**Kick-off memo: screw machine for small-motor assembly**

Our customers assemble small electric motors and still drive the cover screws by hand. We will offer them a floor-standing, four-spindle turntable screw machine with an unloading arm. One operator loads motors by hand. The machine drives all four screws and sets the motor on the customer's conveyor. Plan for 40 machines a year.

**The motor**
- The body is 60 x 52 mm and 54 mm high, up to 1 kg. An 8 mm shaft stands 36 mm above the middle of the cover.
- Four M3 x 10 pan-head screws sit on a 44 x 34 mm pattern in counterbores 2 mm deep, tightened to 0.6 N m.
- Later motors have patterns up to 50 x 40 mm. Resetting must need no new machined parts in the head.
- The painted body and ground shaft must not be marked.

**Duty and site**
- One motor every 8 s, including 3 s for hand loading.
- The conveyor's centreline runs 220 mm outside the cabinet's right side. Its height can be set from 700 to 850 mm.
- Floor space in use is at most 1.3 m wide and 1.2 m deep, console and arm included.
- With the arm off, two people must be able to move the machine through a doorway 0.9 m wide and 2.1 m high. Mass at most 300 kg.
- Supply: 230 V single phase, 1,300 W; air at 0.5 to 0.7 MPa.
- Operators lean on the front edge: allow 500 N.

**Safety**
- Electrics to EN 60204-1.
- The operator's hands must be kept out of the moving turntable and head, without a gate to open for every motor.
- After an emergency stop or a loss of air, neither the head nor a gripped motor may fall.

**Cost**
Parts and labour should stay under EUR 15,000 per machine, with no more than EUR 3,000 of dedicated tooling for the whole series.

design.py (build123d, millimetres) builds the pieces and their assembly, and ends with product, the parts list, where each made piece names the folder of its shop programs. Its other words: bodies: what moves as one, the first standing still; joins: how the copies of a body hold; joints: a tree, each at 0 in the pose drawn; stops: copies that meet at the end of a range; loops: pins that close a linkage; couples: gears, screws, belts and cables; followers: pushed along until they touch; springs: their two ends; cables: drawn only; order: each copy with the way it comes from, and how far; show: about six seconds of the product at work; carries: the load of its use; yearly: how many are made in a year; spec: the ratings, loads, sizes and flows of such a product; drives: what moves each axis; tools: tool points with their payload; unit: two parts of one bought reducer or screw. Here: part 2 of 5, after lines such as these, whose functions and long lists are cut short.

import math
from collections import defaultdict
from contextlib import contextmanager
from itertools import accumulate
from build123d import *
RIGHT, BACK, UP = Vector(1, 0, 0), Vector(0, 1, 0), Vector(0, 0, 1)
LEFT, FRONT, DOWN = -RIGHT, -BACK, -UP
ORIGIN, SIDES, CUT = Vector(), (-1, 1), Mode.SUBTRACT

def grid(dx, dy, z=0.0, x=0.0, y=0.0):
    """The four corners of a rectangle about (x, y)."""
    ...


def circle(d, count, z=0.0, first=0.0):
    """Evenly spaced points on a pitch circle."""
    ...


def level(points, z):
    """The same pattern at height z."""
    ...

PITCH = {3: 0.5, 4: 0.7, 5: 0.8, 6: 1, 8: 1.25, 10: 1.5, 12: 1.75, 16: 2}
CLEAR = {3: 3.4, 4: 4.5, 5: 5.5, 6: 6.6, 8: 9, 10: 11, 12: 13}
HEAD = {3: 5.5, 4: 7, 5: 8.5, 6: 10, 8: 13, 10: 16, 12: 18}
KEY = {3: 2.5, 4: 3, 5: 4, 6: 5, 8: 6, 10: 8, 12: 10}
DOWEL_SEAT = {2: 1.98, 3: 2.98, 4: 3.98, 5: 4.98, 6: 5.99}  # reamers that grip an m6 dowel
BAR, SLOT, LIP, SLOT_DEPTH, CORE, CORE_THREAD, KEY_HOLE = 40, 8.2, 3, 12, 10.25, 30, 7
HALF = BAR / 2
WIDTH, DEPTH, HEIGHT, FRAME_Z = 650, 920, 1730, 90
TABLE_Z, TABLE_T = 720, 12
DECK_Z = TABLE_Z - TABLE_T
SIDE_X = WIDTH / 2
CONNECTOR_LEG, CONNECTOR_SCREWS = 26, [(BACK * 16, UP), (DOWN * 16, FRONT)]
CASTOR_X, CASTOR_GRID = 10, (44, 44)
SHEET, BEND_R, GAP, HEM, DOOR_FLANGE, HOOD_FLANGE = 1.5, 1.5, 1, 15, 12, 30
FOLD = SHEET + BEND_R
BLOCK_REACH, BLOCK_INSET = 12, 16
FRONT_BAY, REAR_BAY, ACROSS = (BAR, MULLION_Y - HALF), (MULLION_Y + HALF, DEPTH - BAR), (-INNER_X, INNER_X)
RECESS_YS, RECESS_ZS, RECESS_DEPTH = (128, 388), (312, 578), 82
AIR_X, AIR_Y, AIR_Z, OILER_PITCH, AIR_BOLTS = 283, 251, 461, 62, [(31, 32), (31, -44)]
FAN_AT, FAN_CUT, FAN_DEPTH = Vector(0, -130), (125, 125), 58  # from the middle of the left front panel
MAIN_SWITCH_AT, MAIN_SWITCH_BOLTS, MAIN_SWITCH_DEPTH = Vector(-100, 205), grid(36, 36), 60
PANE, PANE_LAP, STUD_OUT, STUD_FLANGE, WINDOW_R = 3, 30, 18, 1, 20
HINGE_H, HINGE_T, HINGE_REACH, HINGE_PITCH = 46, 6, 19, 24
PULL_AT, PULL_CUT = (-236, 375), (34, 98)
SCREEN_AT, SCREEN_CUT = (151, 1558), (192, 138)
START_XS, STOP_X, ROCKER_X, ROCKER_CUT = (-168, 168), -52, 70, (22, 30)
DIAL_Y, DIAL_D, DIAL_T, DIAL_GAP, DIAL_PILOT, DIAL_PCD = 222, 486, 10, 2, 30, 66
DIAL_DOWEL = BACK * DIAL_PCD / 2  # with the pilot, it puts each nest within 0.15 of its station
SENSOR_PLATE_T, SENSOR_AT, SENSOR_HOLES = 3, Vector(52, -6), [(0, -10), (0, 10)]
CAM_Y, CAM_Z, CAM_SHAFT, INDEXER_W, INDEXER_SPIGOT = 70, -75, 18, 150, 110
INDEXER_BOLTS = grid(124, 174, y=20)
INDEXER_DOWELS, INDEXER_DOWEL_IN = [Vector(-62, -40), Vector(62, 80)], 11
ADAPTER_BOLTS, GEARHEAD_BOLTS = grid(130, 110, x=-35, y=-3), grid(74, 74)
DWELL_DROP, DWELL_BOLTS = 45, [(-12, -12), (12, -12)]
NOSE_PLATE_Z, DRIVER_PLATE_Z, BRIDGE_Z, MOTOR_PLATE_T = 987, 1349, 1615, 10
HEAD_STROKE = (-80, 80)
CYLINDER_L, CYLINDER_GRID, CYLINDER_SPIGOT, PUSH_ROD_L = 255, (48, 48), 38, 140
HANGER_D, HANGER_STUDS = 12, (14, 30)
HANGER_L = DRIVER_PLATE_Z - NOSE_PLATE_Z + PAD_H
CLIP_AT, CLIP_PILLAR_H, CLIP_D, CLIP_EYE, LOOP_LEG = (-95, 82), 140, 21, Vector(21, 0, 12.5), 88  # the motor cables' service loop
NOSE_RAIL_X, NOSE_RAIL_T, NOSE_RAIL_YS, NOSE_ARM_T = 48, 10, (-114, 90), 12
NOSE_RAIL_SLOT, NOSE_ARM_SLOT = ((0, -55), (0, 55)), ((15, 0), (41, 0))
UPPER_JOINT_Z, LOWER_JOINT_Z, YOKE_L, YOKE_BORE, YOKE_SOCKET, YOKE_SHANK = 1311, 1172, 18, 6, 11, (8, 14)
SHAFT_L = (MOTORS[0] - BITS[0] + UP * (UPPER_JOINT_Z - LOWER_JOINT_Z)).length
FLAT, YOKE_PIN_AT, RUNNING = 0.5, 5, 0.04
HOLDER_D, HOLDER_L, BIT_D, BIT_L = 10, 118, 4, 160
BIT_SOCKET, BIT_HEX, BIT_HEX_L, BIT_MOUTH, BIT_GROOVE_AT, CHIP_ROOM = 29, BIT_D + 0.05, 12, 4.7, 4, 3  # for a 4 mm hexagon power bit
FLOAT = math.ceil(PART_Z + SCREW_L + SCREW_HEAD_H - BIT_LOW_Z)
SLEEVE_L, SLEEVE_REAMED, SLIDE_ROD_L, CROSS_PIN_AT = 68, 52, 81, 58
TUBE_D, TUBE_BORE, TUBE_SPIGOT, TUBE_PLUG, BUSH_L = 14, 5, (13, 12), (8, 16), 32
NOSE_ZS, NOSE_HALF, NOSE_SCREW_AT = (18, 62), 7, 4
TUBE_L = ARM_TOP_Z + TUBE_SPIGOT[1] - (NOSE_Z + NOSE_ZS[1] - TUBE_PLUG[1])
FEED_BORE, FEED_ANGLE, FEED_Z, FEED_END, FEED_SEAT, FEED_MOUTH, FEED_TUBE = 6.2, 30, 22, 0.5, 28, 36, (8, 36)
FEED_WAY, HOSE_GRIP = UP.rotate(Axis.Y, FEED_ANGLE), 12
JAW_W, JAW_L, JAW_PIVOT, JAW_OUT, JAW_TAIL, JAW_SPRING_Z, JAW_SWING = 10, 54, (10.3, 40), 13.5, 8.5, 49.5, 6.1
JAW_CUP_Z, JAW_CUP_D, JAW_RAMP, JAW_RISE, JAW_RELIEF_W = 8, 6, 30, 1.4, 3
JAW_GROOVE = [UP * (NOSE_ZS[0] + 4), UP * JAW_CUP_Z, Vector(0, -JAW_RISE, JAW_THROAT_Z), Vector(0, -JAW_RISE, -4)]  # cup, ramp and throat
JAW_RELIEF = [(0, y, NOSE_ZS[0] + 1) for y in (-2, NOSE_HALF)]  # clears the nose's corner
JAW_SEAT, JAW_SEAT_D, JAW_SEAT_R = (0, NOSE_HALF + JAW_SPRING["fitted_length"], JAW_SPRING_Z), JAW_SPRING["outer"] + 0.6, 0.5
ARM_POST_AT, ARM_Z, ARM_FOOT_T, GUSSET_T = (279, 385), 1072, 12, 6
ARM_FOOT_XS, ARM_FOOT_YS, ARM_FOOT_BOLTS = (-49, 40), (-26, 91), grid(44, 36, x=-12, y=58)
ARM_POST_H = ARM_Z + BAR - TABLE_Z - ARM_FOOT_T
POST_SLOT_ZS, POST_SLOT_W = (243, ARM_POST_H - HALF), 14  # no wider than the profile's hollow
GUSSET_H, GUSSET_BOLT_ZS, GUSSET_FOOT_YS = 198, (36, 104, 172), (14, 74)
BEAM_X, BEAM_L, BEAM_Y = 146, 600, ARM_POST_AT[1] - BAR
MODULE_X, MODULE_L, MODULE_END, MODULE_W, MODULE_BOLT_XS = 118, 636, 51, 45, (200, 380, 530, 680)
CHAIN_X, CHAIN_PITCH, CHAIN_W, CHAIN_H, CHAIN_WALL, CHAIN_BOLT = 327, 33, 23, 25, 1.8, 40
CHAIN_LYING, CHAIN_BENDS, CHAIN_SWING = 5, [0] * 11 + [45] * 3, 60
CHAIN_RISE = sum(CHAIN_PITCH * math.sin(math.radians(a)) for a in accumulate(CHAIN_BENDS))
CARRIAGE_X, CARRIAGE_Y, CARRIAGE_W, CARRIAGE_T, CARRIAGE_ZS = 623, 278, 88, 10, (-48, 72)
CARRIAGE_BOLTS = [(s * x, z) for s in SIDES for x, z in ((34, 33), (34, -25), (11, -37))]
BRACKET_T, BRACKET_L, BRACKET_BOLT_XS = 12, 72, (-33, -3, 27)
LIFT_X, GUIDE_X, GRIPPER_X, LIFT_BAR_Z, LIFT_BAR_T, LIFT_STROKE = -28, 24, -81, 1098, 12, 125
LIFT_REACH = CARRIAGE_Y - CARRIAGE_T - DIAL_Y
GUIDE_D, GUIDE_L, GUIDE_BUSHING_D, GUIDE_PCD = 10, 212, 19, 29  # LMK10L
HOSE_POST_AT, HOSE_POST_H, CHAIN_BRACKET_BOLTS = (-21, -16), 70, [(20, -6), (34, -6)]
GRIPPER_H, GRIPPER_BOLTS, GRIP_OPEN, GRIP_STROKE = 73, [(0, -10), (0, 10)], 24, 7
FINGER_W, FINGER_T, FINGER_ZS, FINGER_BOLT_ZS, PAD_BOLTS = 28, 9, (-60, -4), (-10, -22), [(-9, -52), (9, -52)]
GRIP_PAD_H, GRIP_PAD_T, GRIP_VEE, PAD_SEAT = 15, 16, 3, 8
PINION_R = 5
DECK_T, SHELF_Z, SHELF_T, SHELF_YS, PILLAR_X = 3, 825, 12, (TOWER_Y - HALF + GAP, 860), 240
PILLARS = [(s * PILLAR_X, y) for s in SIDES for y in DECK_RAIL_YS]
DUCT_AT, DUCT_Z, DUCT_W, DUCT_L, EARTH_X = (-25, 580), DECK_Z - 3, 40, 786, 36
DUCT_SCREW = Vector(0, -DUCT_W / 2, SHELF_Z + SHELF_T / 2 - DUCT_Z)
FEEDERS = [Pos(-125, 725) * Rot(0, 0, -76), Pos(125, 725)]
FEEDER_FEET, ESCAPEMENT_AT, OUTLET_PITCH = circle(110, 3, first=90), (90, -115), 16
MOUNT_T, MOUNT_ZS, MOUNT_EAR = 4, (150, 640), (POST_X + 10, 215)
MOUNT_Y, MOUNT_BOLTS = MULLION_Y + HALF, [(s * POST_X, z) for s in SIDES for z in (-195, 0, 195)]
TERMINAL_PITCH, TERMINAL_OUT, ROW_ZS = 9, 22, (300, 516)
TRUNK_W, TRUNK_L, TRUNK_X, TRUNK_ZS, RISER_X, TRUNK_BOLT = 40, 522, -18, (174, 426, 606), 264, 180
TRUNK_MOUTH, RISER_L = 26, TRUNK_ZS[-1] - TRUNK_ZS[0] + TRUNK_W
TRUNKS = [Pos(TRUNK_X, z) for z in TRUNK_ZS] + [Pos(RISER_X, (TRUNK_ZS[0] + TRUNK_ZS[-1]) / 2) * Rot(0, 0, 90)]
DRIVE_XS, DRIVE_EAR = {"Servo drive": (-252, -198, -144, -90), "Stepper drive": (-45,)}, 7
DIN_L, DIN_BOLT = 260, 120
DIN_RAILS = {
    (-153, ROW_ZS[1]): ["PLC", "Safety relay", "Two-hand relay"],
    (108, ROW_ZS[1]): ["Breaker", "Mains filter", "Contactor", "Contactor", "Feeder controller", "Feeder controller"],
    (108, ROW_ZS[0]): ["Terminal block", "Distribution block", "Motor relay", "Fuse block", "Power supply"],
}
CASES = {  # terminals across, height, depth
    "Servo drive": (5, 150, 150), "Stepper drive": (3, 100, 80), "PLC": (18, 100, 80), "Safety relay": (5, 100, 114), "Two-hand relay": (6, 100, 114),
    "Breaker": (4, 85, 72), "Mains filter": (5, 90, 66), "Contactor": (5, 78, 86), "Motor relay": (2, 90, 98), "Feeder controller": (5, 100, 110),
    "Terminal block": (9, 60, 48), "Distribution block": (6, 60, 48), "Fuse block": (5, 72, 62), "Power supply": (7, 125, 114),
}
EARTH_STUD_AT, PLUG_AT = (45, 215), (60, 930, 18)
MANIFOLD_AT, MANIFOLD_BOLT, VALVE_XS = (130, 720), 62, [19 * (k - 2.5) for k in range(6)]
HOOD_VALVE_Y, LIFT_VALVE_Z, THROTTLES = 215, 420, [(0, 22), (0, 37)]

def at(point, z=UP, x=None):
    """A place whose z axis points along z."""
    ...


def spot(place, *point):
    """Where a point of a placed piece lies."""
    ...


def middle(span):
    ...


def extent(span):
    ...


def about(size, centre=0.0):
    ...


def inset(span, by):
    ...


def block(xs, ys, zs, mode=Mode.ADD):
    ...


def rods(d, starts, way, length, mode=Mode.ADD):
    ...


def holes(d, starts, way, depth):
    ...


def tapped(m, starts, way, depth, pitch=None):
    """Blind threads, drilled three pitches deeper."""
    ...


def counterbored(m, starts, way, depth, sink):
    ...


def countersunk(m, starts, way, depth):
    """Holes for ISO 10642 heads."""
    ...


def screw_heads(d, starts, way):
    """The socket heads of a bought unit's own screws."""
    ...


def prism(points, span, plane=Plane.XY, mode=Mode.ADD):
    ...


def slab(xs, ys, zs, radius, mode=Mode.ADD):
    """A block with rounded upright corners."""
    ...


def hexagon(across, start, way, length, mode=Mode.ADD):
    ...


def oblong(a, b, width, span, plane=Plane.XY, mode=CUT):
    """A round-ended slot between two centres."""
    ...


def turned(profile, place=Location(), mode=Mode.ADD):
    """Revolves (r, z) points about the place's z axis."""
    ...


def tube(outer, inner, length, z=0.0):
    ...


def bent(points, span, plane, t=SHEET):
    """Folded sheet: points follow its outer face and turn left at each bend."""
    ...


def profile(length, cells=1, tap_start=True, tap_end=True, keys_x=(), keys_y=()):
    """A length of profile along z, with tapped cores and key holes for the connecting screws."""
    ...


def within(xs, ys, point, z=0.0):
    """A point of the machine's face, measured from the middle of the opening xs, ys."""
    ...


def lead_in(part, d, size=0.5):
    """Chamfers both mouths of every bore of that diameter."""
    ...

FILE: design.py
def make_push_rod():
    with BuildPart() as p:
        rods(25, [ORIGIN], UP, PUSH_ROD_L)
        chamfer(p.edges().filter_by(GeomType.CIRCLE), 1)
        tapped(8, [ORIGIN], UP, 20)
        tapped(16, [UP * PUSH_ROD_L], DOWN, 28, 1.5)  # M16 x 1.5 piston rod
        holes(8, [(-13, 0, PUSH_ROD_L / 2)], RIGHT, 26)  # for a tommy bar
    return p.part


def stud(m, z, length, pitch=None):
    """The (r, z) points of a thread from its relief at the shoulder z to its chamfered tip."""
    way, r, pitch = math.copysign(1, length), m / 2, pitch or PITCH[m]
    root = r - 0.75 * pitch
    return [(root, z), (root, z + 2.5 * way), (r, z + 2.5 * way), (r, z + length - 0.8 * pitch * way), (r - 0.8 * pitch, z + length)]


def make_hanger_rod():
    r, (low, high) = HANGER_D / 2, HANGER_STUDS
    with BuildPart() as p:
        turned([(0, -low), *stud(8, 0, -low)[::-1], (r, 0), (r, HANGER_L), *stud(8, HANGER_L, high), (0, HANGER_L + high)])
        holes(4, [(-r, 0, HANGER_L - 15)], RIGHT, HANGER_D)  # for a tommy bar
    return p.part


def make_spring(spring):
    with BuildPart() as p:
        tube(spring["outer"], spring["outer"] - 2 * spring["wire"], spring["fitted_length"])
    return p.part


def make_nose_rail():
    with BuildPart() as p:
        slab(about(18), inset(NOSE_RAIL_YS, -9), (0, NOSE_RAIL_T), 1)
        holes(CLEAR[6], [(0, y) for y in NOSE_RAIL_YS], UP, NOSE_RAIL_T)
        oblong(*NOSE_RAIL_SLOT, CLEAR[5], (0, NOSE_RAIL_T))
    return p.part


def make_nose_arm():
    with BuildPart() as p:
        slab((-11, 48), about(26), about(NOSE_ARM_T), 3)
        holes(TUBE_D, [DOWN * NOSE_ARM_T / 2], UP, NOSE_ARM_T)
        lead_in(p, TUBE_D)
        oblong(*NOSE_ARM_SLOT, CLEAR[5], about(NOSE_ARM_T))
        holes(4, [ORIGIN], FRONT, 13)
    return p.part


def make_guide_tube():
    """Origin at the lower end, where the nose plugs on; the flat clocks the nose and keeps it from dropping."""
    (plug, length), r, seat, shoulder = TUBE_PLUG, (TUBE_D - RUNNING) / 2, TUBE_SPIGOT[0] / 2 + 0.02, TUBE_L - TUBE_SPIGOT[1]
    tip = (plug - RUNNING) / 2
    with BuildPart() as p:
        turned([(0, 0), (tip - 0.4, 0), (tip, 0.4), (tip, length), (r, length), (r, shoulder), (seat, shoulder), (seat, TUBE_L - 0.8), (seat - 0.3, TUBE_L), (0, TUBE_L)])
        block(about(plug), (plug / 2 - FLAT, plug), about(6, length - NOSE_SCREW_AT), CUT)
        holes(TUBE_BORE, [ORIGIN], UP, TUBE_L)
        holes(HOLDER_D + 0.5, [UP * TUBE_L], DOWN, 1 - HEAD_STROKE[0])
    return p.part


def make_guide_bush():
    r, (seat, depth) = HOLDER_D / 2, TUBE_SPIGOT
    with BuildPart() as p:
        turned([(seat / 2, 0), (7.8, 0), (7.8, 13), (8.5, 13), (8.5, BUSH_L - 0.5), (8, BUSH_L), (r, BUSH_L), (r, depth), (seat / 2, depth)])
    return p.part


def make_slide_rod():
    """Origin at the end that sits in the upper joint; +z runs down the shaft."""
    with BuildPart() as p:
        rods(YOKE_BORE - RUNNING, [ORIGIN], UP, SLIDE_ROD_L)
        chamfer(p.edges().filter_by(GeomType.CIRCLE), 0.4)
        holes(2, [(-4, 0, YOKE_SOCKET - YOKE_PIN_AT)], RIGHT, 8)
        holes(DOWEL_SEAT[3], [(-4, 0, SHAFT_L - 2 * YOKE_L + YOKE_SOCKET - CROSS_PIN_AT)], RIGHT, 8)
    return p.part


def make_slide_sleeve():
    """Origin at the end that sits on the lower joint; the cross pin drives it through the slot."""
    with BuildPart() as p:
        turned([(0, 0), (7, 0), (7.5, 0.5), (7.5, 11.5), (7, 12), (6, 12), (6, SLEEVE_L - 0.5), (5.5, SLEEVE_L), (0, SLEEVE_L)])
        holes(YOKE_BORE, [UP * SLEEVE_L], DOWN, SLEEVE_REAMED)
        holes(YOKE_BORE - 0.2, [ORIGIN], UP, SLEEVE_L)
        holes(YOKE_SHANK[0], [ORIGIN], UP, YOKE_SHANK[1] + 1)
        oblong((0, CROSS_PIN_AT - FLOAT), (0, CROSS_PIN_AT - 0.05), 3.1, about(14), Plane.YZ)
        holes(3, [(0, -8, YOKE_PIN_AT)], BACK, 16)
    return p.part


def make_bit_holder():
    """Origin at the lower end. The hexagon drives the bit; the set screw in its groove only keeps it in.
    That screw stands above the guide bush when the head is up: slackened, it lets the bit drop out of the guide tube."""
    r, spigot, top = (HOLDER_D - RUNNING) / 2, (YOKE_BORE - RUNNING) / 2, HOLDER_L + YOKE_SOCKET - 0.5
    with BuildPart() as p:
        turned([(0, 0), (r - 0.5, 0), (r, 0.5), (r, HOLDER_L), (spigot, HOLDER_L), (spigot, top - 0.4), (spigot - 0.4, top), (0, top)])
        holes(2, [(-4, 0, HOLDER_L + YOKE_PIN_AT)], RIGHT, 8)
        holes(BIT_MOUTH, [ORIGIN], UP, BIT_SOCKET - BIT_HEX_L)
        hexagon(BIT_HEX, UP * BIT_SOCKET, DOWN, BIT_HEX_L, CUT)
        holes(BIT_D, [UP * BIT_SOCKET], UP, CHIP_ROOM)
        holes(3, [UP * (BIT_SOCKET - BIT_GROOVE_AT)], BACK, 6)
    return p.part


def feed_point(along, across=0.0):
    """A point (x, z) beside the nose's feed passage."""
    return FEED_WAY.X * along + FEED_WAY.Z * across, FEED_Z + FEED_WAY.Z * along - FEED_WAY.X * across


def make_nose_body():
    """Origin at the jaws' tip; screws arrive from +x and the jaws swing along y. One set screw frees it, to pull straight off."""
    (low, top), bore, seat = NOSE_ZS, FEED_BORE / 2, (FEED_TUBE[0] + 0.05) / 2
    socket, floor = TUBE_PLUG[0] / 2, top - TUBE_PLUG[1] - 1
    side = [(-9, low), (6, low), feed_point(FEED_MOUTH, 6.5), feed_point(FEED_MOUTH, -6), (7, top), (-9, top)]
    with BuildPart() as p:
        prism(side, about(2 * NOSE_HALF), Plane.XZ)
        for s in SIDES:
            block((s * (JAW_W + 0.1) / 2, s * 9), about(2 * JAW_OUT), about(9, JAW_PIVOT[1]))
        holes(DOWEL_SEAT[2], [(-9, s * JAW_PIVOT[0], JAW_PIVOT[1]) for s in SIDES], RIGHT, 18)
        holes(FEED_BORE, [UP * low], UP, top - low)
        turned([(0, floor - 0.55), (bore, floor - 0.55), (socket, floor), (socket, top), (0, top)], mode=CUT)
        holes(4, [UP * (top - NOSE_SCREW_AT)], BACK, NOSE_HALF)
        passage = [(0, FEED_END - 0.6 * bore), (bore, FEED_END), (bore, FEED_SEAT - 0.55), (seat, FEED_SEAT), (seat, FEED_MOUTH + 1), (0, FEED_MOUTH + 1)]
        turned(passage, at(UP * FEED_Z, FEED_WAY), CUT)  # it runs right out into the bore, leaving no ledge for a screw's head
    return p.part


def make_feed_tube():
    with BuildPart() as p:
        tube(FEED_TUBE[0], FEED_BORE, FEED_TUBE[1])
    return p.part


def make_jaw():
    """The +y jaw, about the nose's origin. Its groove is wider than the screw's head all the way, so the head rides the ramp in mid-jaw."""
    low, top = NOSE_ZS[0] - 0.5, JAW_L
    side = [(0.05, 0), (3.5, 0), (10, 10, 12), (JAW_OUT, 26, 20), (JAW_OUT, top, 1), (JAW_TAIL, top), (JAW_TAIL, 46), (7.4, 41), (NOSE_HALF, 30), (NOSE_HALF, low), (0.05, low)]
    with BuildPart() as p:
        prism(side, about(JAW_W), Plane.YZ)
        oblong(*(end[1:] for end in JAW_RELIEF), JAW_RELIEF_W, about(JAW_W), Plane.YZ)
        for a, b in zip(JAW_GROOVE, JAW_GROOVE[1:]):
            holes(JAW_CUP_D, [a], (b - a).normalized(), (b - a).length)
        with Locations(JAW_GROOVE[1]):
            Sphere(JAW_CUP_D / 2, mode=CUT)
        holes(2.1, [(-JAW_W / 2, *JAW_PIVOT)], RIGHT, JAW_W)
        turned([(0, 0), (JAW_SEAT_D / 2, 0, JAW_SEAT_R), (JAW_SEAT_D / 2, 4), (0, 4)], at(JAW_SEAT, FRONT), CUT)
    return p.part


# ---------------------------------------------------------------- unloading arm

def make_arm_foot():
    """Origin on the table, under the middle of the post."""
    with BuildPart() as p:
        slab(ARM_FOOT_XS, ARM_FOOT_YS, (0, ARM_FOOT_T), 1)
        holes(12.5, [(s * HALF, 0) for s in SIDES], UP, ARM_FOOT_T)
        holes(17, [(s * HALF, 0) for s in SIDES], UP, ARM_FOOT_T - LIP)
        holes(CLEAR[8], ARM_FOOT_BOLTS, UP, ARM_FOOT_T)
        tapped(5, [(ARM_FOOT_XS[1], y, ARM_FOOT_T / 2) for y in GUSSET_FOOT_YS], LEFT, 12)
    return p.part


def make_arm_post():
    with BuildPart() as p:
        profile(ARM_POST_H, 2, tap_end=False)
        oblong(*((0, z) for z in POST_SLOT_ZS), POST_SLOT_W, about(BAR), Plane.XZ)  # the beam's bolts slide in it, to set the arm to the part
    return p.part


def make_gusset():
    with BuildPart() as p:
        prism([(-HALF, 0), (ARM_FOOT_YS[1], 0), (ARM_FOOT_YS[1], 16), (HALF, GUSSET_H, 3), (-HALF, GUSSET_H, 3)], (0, GUSSET_T))
        holes(CLEAR[8], [(0, z) for z in GUSSET_BOLT_ZS], UP, GUSSET_T)
        countersunk(5, [(y, ARM_FOOT_T / 2, GUSSET_T) for y in GUSSET_FOOT_YS], DOWN, GUSSET_T)
    return p.part


def make_arm_beam():
    with BuildPart() as p:
        profile(BEAM_L, 2, False, False)
        holes(CLEAR[5], [(0, -HALF, x - BEAM_X) for x in MODULE_BOLT_XS], BACK, BAR)
    return p.part


def make_carriage_plate():
    """Origin on the slider's face; y is up."""
    with BuildPart() as p:
        slab(about(CARRIAGE_W), CARRIAGE_ZS, (0, CARRIAGE_T), 1)
        counterbored(5, level(CARRIAGE_BOLTS, CARRIAGE_T), DOWN, CARRIAGE_T, 5.5)
        holes(CLEAR[5], [(x, CARRIAGE_ZS[1] - BRACKET_T / 2) for x in BRACKET_BOLT_XS], UP, CARRIAGE_T)
    return p.part


def make_cylinder_bracket():
    """Origin on its top rear edge."""
    guide = Vector(GUIDE_X, -LIFT_REACH)
    with BuildPart() as p:
        prism([(-CARRIAGE_W / 2, -BRACKET_L, 6), (CARRIAGE_W / 2, -BRACKET_L, 6), (CARRIAGE_W / 2, 0), (-CARRIAGE_W / 2, 0)], (-BRACKET_T, 0))
        holes(22, [(LIFT_X, -LIFT_REACH)], DOWN, BRACKET_T)  # M22 x 1.5 cylinder nose
        holes(GUIDE_BUSHING_D, [guide], DOWN, BRACKET_T)
        lead_in(p, GUIDE_BUSHING_D)
        holes(4, [guide + b for b in circle(GUIDE_PCD, 4, first=45)], DOWN, BRACKET_T)
        holes(4, CHAIN_BRACKET_BOLTS, DOWN, BRACKET_T)
        holes(6, [HOSE_POST_AT], DOWN, BRACKET_T)
        tapped(5, [(x, 0, -BRACKET_T / 2) for x in BRACKET_BOLT_XS], FRONT, 12)
    return p.part


def make_chain_bracket():
    """Lies face down on the cylinder bracket; its upper flange reaches back under the chain's end."""
    x, y = CARRIAGE_W / 2, CARRIAGE_Y - CARRIAGE_T - BEAM_Y
    height, web = BAR + CHAIN_RISE - CARRIAGE_ZS[1], (y + CHAIN_W / 2 + 2, -24)
    with BuildPart() as p:
        block((4, x - FOLD), (web[0], 14), (-SHEET, 0))
        bent([(18, -height), (x, -height), (x, 0), (18, 0)], (-web[1], -web[0]), Plane.XZ)
        block((18, x - FOLD - 4), (y - 10, web[0]), (-height, SHEET - height))
        oblong((x - FOLD - 2, web[1] + 1), (x + 2, web[1] + 1), 2, (-SHEET, 0))
        holes(CLEAR[4], [(u, -v) for u, v in CHAIN_BRACKET_BOLTS], DOWN, SHEET)
        holes(CLEAR[6], [(CHAIN_X + CHAIN_BENDS.count(0) * CHAIN_PITCH - CHAIN_BOLT - CARRIAGE_X, y, -height)], UP, SHEET)
    return p.part


def make_hose_post():
    with BuildPart() as p:
        tube(10, CLEAR[6], HOSE_POST_H)
    return p.part


def make_lift_bar():
    with BuildPart() as p:
        slab((-128, 42), about(32), (0, LIFT_BAR_T), 4)
        holes(10, [(LIFT_X, 0)], UP, LIFT_BAR_T)  # M10 x 1.25 piston rod
        holes(CLEAR[5], [(GUIDE_X, 0)], UP, LIFT_BAR_T)
        holes(CLEAR[5], [Vector(b) + RIGHT * GRIPPER_X for b in GRIPPER_BOLTS], UP, LIFT_BAR_T)
    return p.part


def make_guide_rod():
    with BuildPart() as p:
        rods(GUIDE_D - RUNNING, [ORIGIN], UP, GUIDE_L)
        chamfer(p.edges().filter_by(GeomType.CIRCLE), 0.5)
        tapped(5, [ORIGIN], UP, 12)
    return p.part


def make_finger():
    """Origin on the gripper jaw's outer face, level with the gripper's underside; y is up."""
    with BuildPart() as p:
        slab(about(FINGER_W), FINGER_ZS, (0, FINGER_T), 1)
        counterbored(5, [(0, z, FINGER_T) for z in FINGER_BOLT_ZS], DOWN, FINGER_T, 5)
        holes(3, PAD_BOLTS, UP, FINGER_T)
    return p.part


def make_grip_pad():
    """The groove centres the part's shaft and keeps it upright."""
    with BuildPart() as p:
        slab(about(FINGER_W), about(GRIP_PAD_H), (0, GRIP_PAD_T), 1)
        prism([(-GRIP_VEE, GRIP_PAD_T), (0, GRIP_PAD_T - GRIP_VEE), (GRIP_VEE, GRIP_PAD_T)], about(GRIP_PAD_H), Plane.XZ, CUT)
        counterbored(3, [(x, 0, GRIP_PAD_T) for x, _ in PAD_BOLTS], DOWN, GRIP_PAD_T, GRIP_PAD_T - PAD_SEAT)
    return p.part


# ---------------------------------------------------------------- shelf and electrics

def on_shelf(points):
    return [Vector(p) - BACK * middle(SHELF_YS) for p in points]


def make_deck():
    with BuildPart() as p:
        slab(inset(ACROSS, 2), (-extent(SHELF_YS) / 2, DEPTH - BAR - GAP - middle(SHELF_YS)), (0, DECK_T), 3)
        holes(6.3, on_shelf(PILLARS), UP, DECK_T)
        block(about(DUCT_W + 1, DUCT_AT[0]), about(DUCT_W + 1, DUCT_AT[1] - middle(SHELF_YS)), (0, DECK_T), CUT)
    return p.part


def make_shelf_pillar():
    height = SHELF_Z - DECK_Z - DECK_T
    with BuildPart() as p:
        turned([(0, -12), *stud(6, 0, -12)[::-1], (10, 0), (10, height - 0.5), (9.5, height), (0, height)])
        tapped(8, [UP * height], DOWN, 18)
        holes(6, [(-10, 0, height / 2)], RIGHT, 20)
    return p.part


def make_feeder_shelf():
    duct, front = on_shelf([DUCT_AT])[0], -extent(SHELF_YS) / 2
    with BuildPart() as p:
        slab(inset(ACROSS, 2), about(extent(SHELF_YS)), (0, SHELF_T), 3)
        block(about(DUCT_W + 1, duct.X), about(DUCT_W + 1, duct.Y + 0.5), (0, SHELF_T), CUT)
        holes(CLEAR[8], on_shelf(PILLARS), UP, SHELF_T)
        holes(CLEAR[6], on_shelf([spot(f, foot) for f in FEEDERS for foot in FEEDER_FEET]), UP, SHELF_T)
        holes(44, on_shelf([spot(f, ESCAPEMENT_AT) for f in FEEDERS]), UP, SHELF_T)
        holes(CLEAR[5], [(duct.X, front, SHELF_T / 2)], BACK, duct.Y - front)
        tapped(5, [(EARTH_X, front, SHELF_T / 2)], BACK, 12)
    return p.part


def drive_bolts(name):
    return [Vector(0, s * (CASES[name][1] / 2 + DRIVE_EAR)) for s in SIDES]


def make_mounting_plate():
    bolts = [b + (x, ROW_ZS[0]) for name, xs in DRIVE_XS.items() for x in xs for b in drive_bolts(name)]
    bolts += [Vector(x + s * DIN_BOLT, z) for x, z in DIN_RAILS for s in SIDES]
    bolts += [spot(trunk, s * TRUNK_BOLT, 0) for trunk in TRUNKS for s in SIDES]
    with BuildPart() as p:
        slab(inset(ACROSS, 1), about(extent(MOUNT_ZS)), (-MOUNT_T, 0), 3)
        slab(about(2 * MOUNT_EAR[0]), about(2 * MOUNT_EAR[1]), (-MOUNT_T, 0), 3)
        holes(CLEAR[6], MOUNT_BOLTS, DOWN, MOUNT_T)
        holes(4, [within(ACROSS, MOUNT_ZS, tuple(b)) for b in bolts], DOWN, MOUNT_T)
        holes(5, [within(ACROSS, MOUNT_ZS, EARTH_STUD_AT)], DOWN, MOUNT_T)
    return p.part


# ---------------------------------------------------------------- standard parts

def shank(m, length, start=0.0):
    return [(0, -length), (0.4 * m, -length), (m / 2, 0.1 * m - length), (m / 2, start)]


def make_cap_screw(m, length):
    with BuildPart() as p:
        turned([*shank(m, length), (HEAD[m] / 2, 0), (HEAD[m] / 2, 0.9 * m), (0.45 * HEAD[m], m), (0, m)])
        hexagon(KEY[m], UP * m, DOWN, 0.55 * m, CUT)
    return p.part


def make_button_screw(m, length):
    with BuildPart() as p:
        turned([*shank(m, length), (0.95 * m, 0), (0.95 * m, 0.08 * m), (0.86 * m, 0.22 * m), (0.38 * m, 0.55 * m), (0, 0.55 * m)])
        hexagon(0.6 * m, UP * 0.55 * m, DOWN, 0.35 * m, CUT)
    return p.part


def make_countersunk_screw(m, length):
    with BuildPart() as p:
        turned([*shank(m, length, -0.62 * m), (1.12 * m, 0), (0, 0)])
        hexagon(m - 2, ORIGIN, DOWN, 0.4 * m, CUT)
    return p.part


def make_set_screw(m, length):
    with BuildPart() as p:
        turned([*shank(m, length), (0, 0)])
        hexagon(m / 2, ORIGIN, DOWN, 0.39 * length, CUT)
    return p.part


def make_nut(m, across, height):
    with BuildPart() as p:
        hexagon(across, ORIGIN, UP, height)
        holes(m, [ORIGIN], UP, height)
    return p.part


def make_lock_nut(m, across, height):
    top = 1.35 * height
    with BuildPart() as p:
        hexagon(across, ORIGIN, UP, height)
        turned([(0, height), (0.47 * across, height), (0.47 * across, 0.9 * top), (0.4 * across, top), (0, top)])
        holes(m, [ORIGIN], UP, top)
    return p.part


def make_ring(outer, inner, height):
    """A washer, pad, seal, lock ring or bearing."""
    with BuildPart() as p:
        tube(outer, inner, height)
    return p.part


def make_pin(d, length):
    with BuildPart() as p:
        rods(d, [ORIGIN], UP, length)
        chamfer(p.edges().filter_by(GeomType.CIRCLE), d / 10)
    return p.part


def make_spring_pin(d, length):
    with BuildPart() as p:
        turned([(0.3 * d, 0), (0.4 * d, 0), (d / 2, 0.2 * d), (d / 2, length - 0.2 * d), (0.4 * d, length), (0.3 * d, length)])
        block((0, d), about(d / 10), (0, length), CUT)
    return p.part


def make_weld_stud():
    with BuildPart() as p:
        turned([(0, 0), (6, 0), (6, STUD_FLANGE), (2.5, STUD_FLANGE), (2.5, 11.5), (2, 12), (0, 12)])
    return p.part


def make_gland():
    with BuildPart() as p:
        turned([(0, -8), (8, -8), (8, 0), (7.6, 0), (7.6, 5.5), (10.6, 5.5), (10.6, 19), (7.6, 25), (0, 25)])
        hexagon(19, ORIGIN, UP, 3.5)
        holes(9, [DOWN * 8], UP, 33)
    return p.part


# ---------------------------------------------------------------- bought frame fittings
# A slot fitting has its origin over the slot on the profile's face, y along the slot.

def make_connecting_screw():
    with BuildPart() as p:
        turned([*shank(12, 28, -4), (3.9, -4), (3.9, 0), (8, 0), (8, 4), (7, 5), (0, 5)])
        hexagon(5, UP * 5, DOWN, 3.5, CUT)
    return p.part


def hammer_foot(top):
    block(about(17), about(7.8), (-LIP - 4.5, -LIP))
    rods(7.8, [DOWN * LIP], UP, LIP + top)


def make_hammer_nut():
    with BuildPart() as p:
        hammer_foot(-0.5)
        holes(6, [ORIGIN], DOWN, SLOT_DEPTH)
    return p.part


def make_slot_nut():
    with BuildPart() as p:
        block(about(16), about(20), (-LIP - 6, -LIP))
        holes(8, [ORIGIN], DOWN, SLOT_DEPTH)
    return p.part


def make_inside_connector():
    """Origin in the corner between two profiles; a leg lies in a slot of each, where a set screw jacks it against the lips."""
    back = LIP + 6
    with BuildPart() as p:
        prism([(-back, back), (-back, -2), (-LIP, -2), (-LIP, LIP), (2, LIP), (2, back)], about(7.8), Plane.YZ)
        block(about(16), (1, CONNECTOR_LEG), (LIP, back))
        block(about(16), (-back, -LIP), (-CONNECTOR_LEG, -1))
        for start, way in CONNECTOR_SCREWS:
            holes(6, [start], way, back)
    return p.part


def make_panel_block():
    with BuildPart() as p:
        block((-8, HALF - SHEET), about(18), (0, 20))
        hammer_foot(0)
        holes(5, [(HALF - SHEET, 0, BLOCK_REACH)], LEFT, 14)
    return p.part


def make_end_cap():
    with BuildPart() as p:
        slab(about(2 * BAR), about(BAR), (0, 3), 2)
        rods(CORE + 0.05, [(s * HALF, 0) for s in SIDES], DOWN, 8)
    return p.part


def make_corner_bracket():
    with BuildPart() as p:
        prism([(0, 0), (0, 38), (-5, 38), (-38, 5), (-38, 0)], about(36), Plane.YZ)
        block(about(29), (-38, -5), (5, 38), CUT)
        holes(CLEAR[8], [(0, -HALF)], UP, 5)
        holes(CLEAR[8], [UP * HALF], FRONT, 5)
    return p.part


def make_levelling_foot():
    with BuildPart() as p:
        turned([(0, 0), (38, 0), (40, 3), (40, 13), (18, 30), (8, 30), (8, 120), (0, 120)])
        hexagon(24, UP * 30, UP, 14)
    return p.part


CASTOR_AXLE = Vector(0, 28, -50)


def make_castor_fork():
    with BuildPart() as p:
        prism([(-21, -14), (22, -14), (40, -48, 6), (34, -60, 6), (18, -58, 6)], about(32), Plane.YZ)
        block(about(27), (-30, 60), (-70, -17), CUT)
        rods(8, [CASTOR_AXLE + LEFT * 18], RIGHT, 36)
        rods(46, [ORIGIN], DOWN, 14)
        slab(about(60), about(60), (-3, 0), 6)
        holes(CLEAR[6], grid(*CASTOR_GRID), DOWN, 3)
    return p.part


def make_castor_wheel():
    with BuildPart() as p:
        turned([(4.05, -13), (30, -13, 5), (30, 13, 5), (4.05, 13)])
    return p.part


def hinge_leaf(side, knuckles):
    slab(sorted((side * 6.2, side * 28)), about(HINGE_H), (0, HINGE_T), 1)
    for span in knuckles:
        block((0, side * 8), span, (0.5, HINGE_T))
        rods(10.8, [(0, span[0], HINGE_T)], BACK, extent(span))
    countersunk(6, [(side * HINGE_REACH, s * HINGE_PITCH / 2, HINGE_T) for s in SIDES], DOWN, HINGE_T)


def make_frame_leaf():
    with BuildPart() as p:
        hinge_leaf(1, [(-HINGE_H / 2, -11.6), (11.6, HINGE_H / 2)])
        rods(5, [(0, -12, HINGE_T)], BACK, 24)
    return p.part


def make_door_leaf():
    with BuildPart() as p:
        hinge_leaf(-1, [about(23)])
        holes(5.1, [(0, -12, HINGE_T)], BACK, 24)
    return p.part


def make_door_catch():
    with BuildPart() as p:
        block((-10, 7), (-10, 40), (0, 4))
        block((-10, 7), (10, 40), (4, 7))
        block((-10, HALF - SHEET), (10, 40), (7, 20))
        holes(CLEAR[6], [ORIGIN], UP, 4)
    return p.part


def snap_body(size, depth):
    """A body that goes through a cut-out, with a barb on each long side."""
    x, y = (v / 2 - 0.1 for v in size)
    block((-x, x), (-y, y), (-depth, 0))
    prism([(-x - 0.5, -SHEET), (x + 0.5, -SHEET), (x, -SHEET - 4), (-x, -SHEET - 4)], about(y), Plane.XZ)


def make_door_pull():
    with BuildPart() as p:
        slab(about(PULL_CUT[0] + 8), about(PULL_CUT[1] + 8), (0, 2), 2)
        snap_body(PULL_CUT, 16)
        block(about(PULL_CUT[0] - 3), about(PULL_CUT[1] - 10), (-14.5, 2), CUT)
    return p.part


def make_pillar(m, across, height):
    with BuildPart() as p:
        hexagon(across, ORIGIN, UP, height)
        rods(m, [ORIGIN], DOWN, 10)
        holes(m, [UP * height], DOWN, 12)
    return p.part


def make_cable_clip():
    with BuildPart() as p:
        block((-8, CLIP_EYE.X), about(15), (0, 2))
        rods(CLIP_D + 3, [CLIP_EYE + FRONT * 7.5], BACK, 15)
        holes(CLIP_D, [CLIP_EYE + FRONT * 7.5], BACK, 15)
        holes(CLEAR[6], [ORIGIN], UP, 2)
    return p.part


# ---------------------------------------------------------------- bought controls

def make_touchscreen():
    with BuildPart() as p:
        slab(about(204), about(146), (0, 6), 2)
        chamfer(p.edges().group_by(Axis.Z)[-1], 1.5)
        block(about(SCREEN_CUT[0] - 1), about(SCREEN_CUT[1] - 1), (-36, 0))
        block(about(158), about(90, 4), (4, 6), CUT)
        holes(2.5, [(92, 4, 6)], DOWN, 1)
        holes(4, [(s * 85, 0, -36) for s in SIDES], UP, 10)
    return p.part


def make_screen_glass():
    with BuildPart() as p:
        block(about(154), about(86, 4), (4, 5))
    return p.part


def make_screen_clamp():
    with BuildPart() as p:
        block((78, 103), about(80), (-39, -36))
        block((98, 103), about(80), (-36, -SHEET))
        holes(CLEAR[4], [(85, 0, -39)], UP, 3)
    return p.part


def button_body():
    turned([(0, -38), (10.3, -38), (10.3, -12), (11, -12), (11, 0), (14.5, 0), (14.5, 8), (13, 10), (0, 10)])


def make_button_body():
    with BuildPart() as p:
        button_body()
    return p.part


def make_stop_shroud():
    with BuildPart() as p:
        turned([(0, 0), (20, 0), (28, 10), (29, 34), (27, 34), (26, 11), (19, 2), (0, 2)])
        prism([(-24, 40), (-12, 14, 8), (12, 14, 8), (24, 40)], about(70), Plane.XZ, CUT)
        holes(7, [(-35, 0, 22)], RIGHT, 70)
        button_body()
    return p.part


def make_start_shroud():
    """Its rim stands 22 above the cap, to keep elbows off."""
    with BuildPart() as p:
        turned([(0, 0), (20, 0), (28, 10), (29, 44), (27, 44), (26, 11), (19, 2), (0, 2)])
        button_body()
    return p.part


def make_mushroom(d, height):
    with BuildPart() as p:
        turned([(0, 0), (9, 0), (9, height - 8), (d / 2, height - 8), (d / 2, height - 3, 2), (d / 4, height, 12), (0, height)])
    return p.part


def make_lens(d, height):
    with BuildPart() as p:
        turned([(0, 0), (d / 2, 0), (d / 2, height, height / 3), (0, height)])
    return p.part


def make_rocker_switch():
    with BuildPart() as p:
        slab(about(ROCKER_CUT[0] + 5), about(ROCKER_CUT[1] + 4), (0, 2.5), 1)
        snap_body(ROCKER_CUT, 22)
        block(about(ROCKER_CUT[0] - 2.4), about(ROCKER_CUT[1] - 3), (-18, 2.5), CUT)
    return p.part


def make_rocker():
    with BuildPart() as p:
        prism([(-13, -18), (13, -18), (13, 3.5), (0, 4.5), (-13, 9)], about(18), Plane.YZ)
    return p.part


def make_main_switch():
    with BuildPart() as p:
        slab(about(48), about(48), (-MAIN_SWITCH_DEPTH, -SHEET), 3)
        block(about(5), about(5), (-SHEET, 14))
        holes(4, level(MAIN_SWITCH_BOLTS, -SHEET), DOWN, 9)
    return p.part


def make_switch_handle():
    with BuildPart() as p:
        slab(about(64), about(64), (0, 3), 4)
        rods(40, [UP * 3], UP, 9)
        slab(about(10), about(38), (12, 30), 3)
        holes(7, [(-5, 10, 22)], RIGHT, 10)  # for a padlock
        block(about(5.1), about(5.1), (0, 15), CUT)
        holes(CLEAR[4], MAIN_SWITCH_BOLTS, UP, 3)
    return p.part


def make_filter_fan():  # grille, housing, hub and guard
    with BuildPart() as p:
        slab(about(FAN_CUT[0] + 24), about(FAN_CUT[1] + 24), (0, 6), 4)
        snap_body(FAN_CUT, FAN_DEPTH)
        slab(about(FAN_CUT[0] - 4), about(FAN_CUT[1] - 4), (2 - FAN_DEPTH, 0), 8, CUT)
        with GridLocations(0, 9, 1, 12):
            Box(110, 5, 2 * FAN_DEPTH, mode=CUT)
        rods(46, [DOWN * FAN_DEPTH], UP, 36)
    return p.part


def make_photo_sensor():
    with BuildPart() as p:
        slab((-16, 6), about(31), (0, 11), 2)
        rods(7, [(6, s * 6, 5.5) for s in SIDES], RIGHT, 1)
        holes(CLEAR[3], SENSOR_HOLES, UP, 11)
    return p.part


def make_proximity_switch():
    with BuildPart() as p:
        rods(12, [UP * 13], DOWN, 45)
        hexagon(17, DOWN * SHEET, DOWN, 4)
    return p.part


def make_home_switch():
    with BuildPart() as p:
        block((-10, 10), (-8, 8), (0, 4))
        block((-40, -10), (-8, 8), (0, 8))
        holes(CLEAR[6], [ORIGIN], UP, 4)
    return p.part

def make_din_rail():  # EN 60715, 35 x 7.5
    half = [(13.5, 0), (13.5, 6.5), (17.5, 6.5), (17.5, 7.5), (12.5, 7.5), (12.5, 1)]
    with BuildPart() as p:
        prism(half + [(-u, v) for u, v in half[::-1]], about(DIN_L), Plane.YZ)
        holes(CLEAR[4], [(s * DIN_BOLT, 0) for s in SIDES], UP, 1)
    return p.part


def terminals(name, side):
    """The wire entries in a case's upper or lower face."""
    count, height, _ = CASES[name]
    return [Vector((k - (count - 1) / 2) * TERMINAL_PITCH, side * height / 2, TERMINAL_OUT) for k in range(count)]


def make_din_unit(name):
    """A case that snaps onto the rail."""
    count, height, depth = CASES[name]
    xs = about(count * TERMINAL_PITCH - 0.5)
    with BuildPart() as p:
        block(xs, about(height), (3, depth - 18))
        block(xs, about(height - 36), (depth - 18, depth))
        block(xs, about(35), (6.5, 7.5), CUT)
        prism([(-17.7, 3), (17.7, 3), (16.9, 6.5), (-16.9, 6.5)], xs, Plane.YZ, CUT)
        block(xs, (-21, -19), (3, 20), CUT)
        block(xs, (-17.5, -16), (7.5, 20), CUT)
        for s in SIDES:
            holes(6.2, terminals(name, s), FRONT * s, 2)
            holes(5, level([t + FRONT * s * 9 for t in terminals(name, s)], depth - 18), DOWN, 3)
    return p.part


def make_motor_drive(name):
    count, height, depth = CASES[name]
    xs = about(count * TERMINAL_PITCH)
    with BuildPart() as p:
        block(xs, about(height + 4 * DRIVE_EAR), (0, 3))
        block(xs, about(height), (3, depth))
        block(inset(xs, 5), about(14, height / 3), (depth - 1, depth), CUT)
        for z in range(34, depth - 20, 12):
            block((xs[1] - 8, xs[1]), about(height), (z, z + 8), CUT)
        for s in SIDES:
            holes(6.2, terminals(name, s), FRONT * s, 2)
        holes(CLEAR[4], drive_bolts(name), UP, 3)
    return p.part


def trunk(length):
    block(about(length), about(TRUNK_W), (0, TRUNK_W))
    block(about(length), about(TRUNK_W - 3), (1.5, TRUNK_W - 1.5), CUT)
    block(about(length), about(TRUNK_MOUTH), (1.5, TRUNK_W), CUT)
    with Locations(UP * (TRUNK_W / 2 + 5)), GridLocations(TERMINAL_PITCH, 0, int(length / TERMINAL_PITCH - 1) // 2 * 2 + 1, 1):
        Box(6.2, TRUNK_W, TRUNK_W, mode=CUT)
    holes(CLEAR[4], [(s * TRUNK_BOLT, 0) for s in SIDES], UP, 1.5)


def make_wiring_trunk():
    with BuildPart() as p:
        trunk(TRUNK_L)
    return p.part


def make_wiring_riser():  # its fingers are broken out where the trunks meet it
    with BuildPart() as p:
        trunk(RISER_L)
        for z in TRUNK_ZS:
            block(about(TRUNK_W + 2, z - TRUNKS[-1].position.Y), (0, TRUNK_W), (5, TRUNK_W), CUT)
    return p.part


def make_trunk_lid(length):
    leg = TRUNK_MOUTH / 2 - 0.05
    half = [(TRUNK_W / 2, 1.2), (TRUNK_W / 2, 0), (leg, 0), (leg, -1.5), (leg + 0.45, -1.5), (leg - 0.2, -2.8), (leg - 1, -2.8), (leg - 1, 0)]
    with BuildPart() as p:
        prism(half[::-1] + [(-u, v) for u, v in half], about(length), Plane.YZ)
    return p.part


def make_grommet(hole, wall, bore):
    with BuildPart() as p:
        turned([(bore / 2, 1.5), (hole / 2 + 1.5, 1.5, 1), (hole / 2 + 1.5, 0), (hole / 2, 0), (hole / 2, -wall), (hole / 2 + 0.7, -wall), (hole / 2 - 0.5, -wall - 2), (bore / 2, -wall - 2)])
    return p.part


def make_mains_plug():  # CEE 7/7
    with BuildPart() as p:
        turned([(0, 0), (6, 0), (8, 22), (18, 36), (18, 56), (0, 56)])
        rods(4.8, [(s * 9.5, 0, 56) for s in SIDES], UP, 19)
    return p.part


def make_wiring_duct():
    with BuildPart() as p:
        block(about(DUCT_W), about(DUCT_W), (0, DUCT_L))
        block(about(DUCT_W - 3), about(DUCT_W - 3), (0, DUCT_L), CUT)
        with Locations([(0, 0, z) for z in range(21, DUCT_L, 15)]):
            Box(DUCT_W, 24, 6, mode=CUT)
        with Locations([(0, -DUCT_W / 2, z) for z in range(51, DUCT_L, 50)]):
            Box(5, 4, 14, mode=CUT)
        rods(9, [DUCT_SCREW], BACK, 5)
        holes(5, [DUCT_SCREW], BACK, 5)
    return p.part


def make_earth_lug(m):
    with BuildPart() as p:
        block((0, 14), about(5), (0, 1))
        tube(2 * m, m + 0.3, 1)
    return p.part


# ---------------------------------------------------------------- bought pneumatics

AIR_OUT = AIR_X - (SIDE_X - RECESS_DEPTH)
FILTER_AXIS, OILER_AXIS = (at((x, 0, AIR_OUT), BACK) for x in (0, OILER_PITCH))


def make_air_unit():
    """Filter-regulator and lubricator on their wall bracket, G1/4; y is up."""
    with BuildPart() as p:
        for axis in (FILTER_AXIS, OILER_AXIS):
            x = axis.position.X
            prism([(x + u, AIR_OUT + v, 4) for u, v in ((-21, -21), (21, -21), (21, 21), (-21, 21))], (-19, 35), Plane.XZ)
            turned([(0, -119), (19, -119, 7), (19, -35), (0, -35)], axis)
            block((x - 20, x - 16), (-100, -45), about(8, AIR_OUT), CUT)
            block(about(8, x), (-100, -62), (AIR_OUT + 16, AIR_OUT + 20), CUT)
            block(about(14, x), (-56, -35), (AIR_OUT + 14, AIR_OUT + 23))
        turned([(0, 19), (16, 19), (15, 25), (8, 27), (8, 34), (0, 34)], OILER_AXIS)
        block((21, OILER_PITCH - 21), (-34, 18), (0, AIR_OUT + 17))
        block((21, OILER_PITCH - 21), (AIR_BOLTS[1][1] - 10, AIR_BOLTS[0][1] + 10), (0, 2))
        screw_heads(7, [(OILER_PITCH / 2, y, AIR_OUT + 17) for y in (12, -28)], UP)
        rods(14, [(OILER_PITCH + 21, 0, AIR_OUT)], RIGHT, 26)
        holes(CLEAR[5], AIR_BOLTS, UP, 2)
    return p.part


def make_regulator_knob():
    with BuildPart() as p:
        slab(about(42), about(42), (0, 8), 6)
        turned([(0, 8), (21, 8), (20, 18), (15, 20), (15, 24), (18, 24), (17, 66, 2), (0, 66)])
        screw_heads(5, grid(34, 34, 8), UP)
    return p.part


def make_air_cap():
    with BuildPart() as p:
        turned([(0, 0), (8, 0), (8, 12), (5.5, 13), (5.5, 18), (0, 18)])
    return p.part


def make_air_cover():
    with BuildPart() as p:
        slab(about(34), (-34, 18), (0, 3), 2)
    return p.part


def make_gauge_bezel():
    with BuildPart() as p:
        slab(about(31), about(31), (0, 2), 4)
        holes(26, [ORIGIN], UP, 2)
        screw_heads(3.5, [(s * 12, s * 12, 2) for s in SIDES], UP)
    return p.part


def make_slide_valve():
    """x is up. A swivel elbow turns the coupling nipple down, with 115 clear under it for socket and hose."""
    elbow = UP * 72
    with BuildPart() as p:
        hexagon(20, ORIGIN, UP, 10)
        turned([(0, 10), (8, 10), (8, 16), (13, 16), (13, 24), (11.5, 26), (11.5, 36), (13, 38), (13, 46), (9, 46), (9, 58), (6, 58), (6, elbow.Z), (0, elbow.Z)])
        turned([(0, -8), (7.5, -8, 2), (7.5, 12), (6, 12), (6, 18), (4.8, 19), (4.8, 22), (6, 23), (6, 26), (5, 27), (5, 32), (0, 32)], at(elbow, LEFT))  # DN 7.2 nipple
        holes(7, [ORIGIN], UP, elbow.Z)
        holes(7.2, [elbow + RIGHT * 4], LEFT, 36)
    return p.part


def make_valve_manifold():
    with BuildPart() as p:
        block(about(2 * MANIFOLD_BOLT + 16), about(60), (0, 22))
        for x in VALVE_XS:
            block(about(18, x), (-35, 30), (22, 50))
            block(about(16, x), (30, 62), (24, 56))
        holes(5, [(s * MANIFOLD_BOLT, 0) for s in SIDES], UP, 12)
    return p.part


def make_holding_valve():
    with BuildPart() as p:
        block(about(22), (-12, 9), (0, 4))
        slab(about(22), (-44, -12), (0, 44), 2)
        holes(5, [(x, -44, z) for x, z in THROTTLES], BACK, 10)
        holes(CLEAR[6], [ORIGIN], UP, 4)
    return p.part


def make_throttle_knob():
    with BuildPart() as p:
        turned([*shank(5, 8), (4, 0), (4, 4), (6, 4), (6, 12, 1), (0, 12)])
    return p.part


def flow_control(start, way):
    """An elbow fitting with its throttle screw."""
    turned([(0, -2), (6, -2), (6, 14), (4, 14), (4, 17), (1.5, 17), (1.5, 21), (4, 21), (4, 24), (0, 24)], at(start, way))


CYLINDER_CAP = 32
HEAD_REEDS = [Vector(-26, 31, z) for z in inset((0, CYLINDER_L), CYLINDER_CAP + 15)]


def make_head_cylinder():
    """End caps and tie rods; origin on the mounting face."""
    with BuildPart() as p:
        for z in (0, CYLINDER_L - CYLINDER_CAP):
            slab(about(62), about(62), (z, z + CYLINDER_CAP), 5)
            flow_control((-31, 0, z + CYLINDER_CAP / 2), LEFT)
        rods(6, grid(*CYLINDER_GRID, CYLINDER_CAP), UP, CYLINDER_L - 2 * CYLINDER_CAP)
        for reed in HEAD_REEDS:
            block(about(9, reed.X), (reed.Y - 9, reed.Y), about(22, reed.Z))
        rods(CYLINDER_SPIGOT - 0.1, [ORIGIN], DOWN, 14)
        holes(20.05, [DOWN * 14], UP, 14 + CYLINDER_CAP)
        holes(6, grid(*CYLINDER_GRID), UP, 18)
    return p.part


def make_head_piston():
    end, thick = DRIVER_PLATE_Z + PUSH_ROD_L - BRIDGE_Z, CYLINDER_L - 2 * CYLINDER_CAP - extent(HEAD_STROKE)
    low, high = about(thick, CYLINDER_L / 2)
    with BuildPart() as p:
        turned([(0, end - 24), (8, end - 24), (8, end), (10, end), (10, low), (24.97, low), (24.97, high), (0, high)])
    return p.part


LIFT_BORE_ZS, LIFT_ROD_END = (32, 182), LIFT_BAR_Z + 1 - ARM_Z - CARRIAGE_ZS[1]


def make_lift_cylinder():
    with BuildPart() as p:
        turned([(0, -18), (11, -18), (11, 0), (15, 0), (15, 17), (13.3, 18), (13.3, 181), (15, 182), (15, 201), (11, 201), (11, 221), (0, 221)])
        for s in SIDES:
            block(about(30), (s * 8, s * 15), (201, 221), CUT)
        holes(8, [(0, -8, 212)], BACK, 16)
        for z in (9, 191):
            flow_control((-15, 0, z), LEFT)
        for z in (36, 168):
            block((-21, -12), about(9), about(20, z))
        holes(25, [UP * LIFT_BORE_ZS[0]], UP, extent(LIFT_BORE_ZS))
        holes(10.05, [DOWN * 18], UP, 60)
    return p.part


def make_lift_piston():
    low, high = LIFT_BORE_ZS[0] + LIFT_STROKE, LIFT_BORE_ZS[1]
    with BuildPart() as p:
        turned([(0, LIFT_ROD_END), (5, LIFT_ROD_END), (5, low), (12.47, low), (12.47, high), (0, high)])
    return p.part


def gripper_way(ys, play, mode):
    half = [(6 + play, 0), (6 + play, 4 - play), (8.5 + play, 4 - play), (8.5 + play, 8 + play)]
    prism(half + [(-u, v) for u, v in half[::-1]], (-ys[1], -ys[0]), Plane.XZ, mode)


def make_gripper():
    with BuildPart() as p:
        slab(about(34), about(52), (10, GRIPPER_H), 2)
        block(about(26), about(68), (0, 10))
        gripper_way(about(68), 0.03, CUT)
        block(about(22.2), about(42), (8, 16.1), CUT)
        holes(4.05, [UP * 16], UP, 10.1)
        for s in SIDES:
            block(about(5), (s * 22, s * 26), (10, 48), CUT)
            block((s * 14, s * 17), about(5), (10, GRIPPER_H), CUT)
            flow_control((s * 9, -26, 57 + 4 * s), FRONT)
        holes(5, [(17, -16, z) for z in (20, 44)], LEFT, 8)
        holes(5, level(GRIPPER_BOLTS, GRIPPER_H), DOWN, 11)
    return p.part


def make_gripper_jaw():
    with BuildPart() as p:
        gripper_way((GRIP_STROKE, GRIP_OPEN + 4), 0, Mode.ADD)
        block(about(12), (GRIP_OPEN - 10, GRIP_OPEN), (-28, 0))
        prism([(GRIP_STROKE - 21, 9), (GRIP_STROKE, 9), (GRIP_STROKE, 8), (21, 8), (21, 16), (GRIP_STROKE - 21, 16)], (PINION_R + 0.1, 11), Plane.YZ)
        holes(5, [(0, GRIP_OPEN, z) for z in FINGER_BOLT_ZS], FRONT, 10)
    return p.part


def make_gripper_pinion():
    with BuildPart() as p:
        turned([(0, 8.1), (PINION_R, 8.1), (PINION_R, 16), (2, 16), (2, 26), (0, 26)])
    return p.part


# ---------------------------------------------------------------- bought drives

CAM_AXIS = at((0, CAM_Y, CAM_Z), RIGHT)


def make_indexer_case():
    half = INDEXER_W / 2
    with BuildPart() as p:
        slab(about(INDEXER_W), (-80, 120), (-140, 0), 4)
        block(about(INDEXER_W - 24), (-70, 110), (-128, -14), CUT)
        rods(INDEXER_SPIGOT, [ORIGIN], UP, 9)
        rods(95, [DOWN * 14], DOWN, 28)
        tube(70, 55, 17, -128)
        turned([(0, 9), (50, 9), (50, -1), (41, -1), (41, -21), (34, -21), (34, -22), (37.5, -22), (37.5, -42), (0, -42)], mode=CUT)
        for s in SIDES:
            rods(60, [spot(CAM_AXIS, 0, 0, s * 50)], RIGHT * s, 14)
            holes(47, [spot(CAM_AXIS, 0, 0, s * 50)], RIGHT * s, 15)
        holes(25.1, [spot(CAM_AXIS, 0, 0, -half)], RIGHT, INDEXER_W)
        for m, starts, way in INDEXER_THREADS:
            holes(m, starts, way, 11.5)
        holes(DOWEL_SEAT[6], INDEXER_DOWELS, DOWN, INDEXER_DOWEL_IN)
    return p.part


ADAPTER_PLACE = at((-INDEXER_W / 2, CAM_Y, CAM_Z), LEFT)
DWELL_PLACE = at((INDEXER_W / 2, CAM_Y, CAM_Z - DWELL_DROP), LEFT, FRONT)
INDEXER_THREADS = [(8, INDEXER_BOLTS, DOWN), (8, [spot(ADAPTER_PLACE, b) for b in ADAPTER_BOLTS], RIGHT), (5, [spot(DWELL_PLACE, b) for b in DWELL_BOLTS], LEFT)]
FLANGE_Z = TABLE_T + DIAL_GAP


def make_indexer_turret():
    pilot = (DIAL_PILOT - RUNNING) / 2
    with BuildPart() as p:
        turned([(0, -127), (14.98, -127), (14.98, -111), (20, -111), (20, -90), (30, -90), (30, -60), (26, -60), (26, -42), (22.48, -42), (22.48, -20),
                (39.98, -20), (39.98, FLANGE_Z), (pilot, FLANGE_Z), (pilot, FLANGE_Z + 9), (pilot - 1, FLANGE_Z + 10), (0, FLANGE_Z + 10)])
        for way in circle(2, 8, first=22.5):
            rods(16, [UP * CAM_Z + way * 25], way, 19)
        holes(8, circle(DIAL_PCD, 6, FLANGE_Z), DOWN, 18)
        holes(DOWEL_SEAT[6], [DIAL_DOWEL + UP * FLANGE_Z], DOWN, INDEXER_DOWEL_IN)
    return p.part
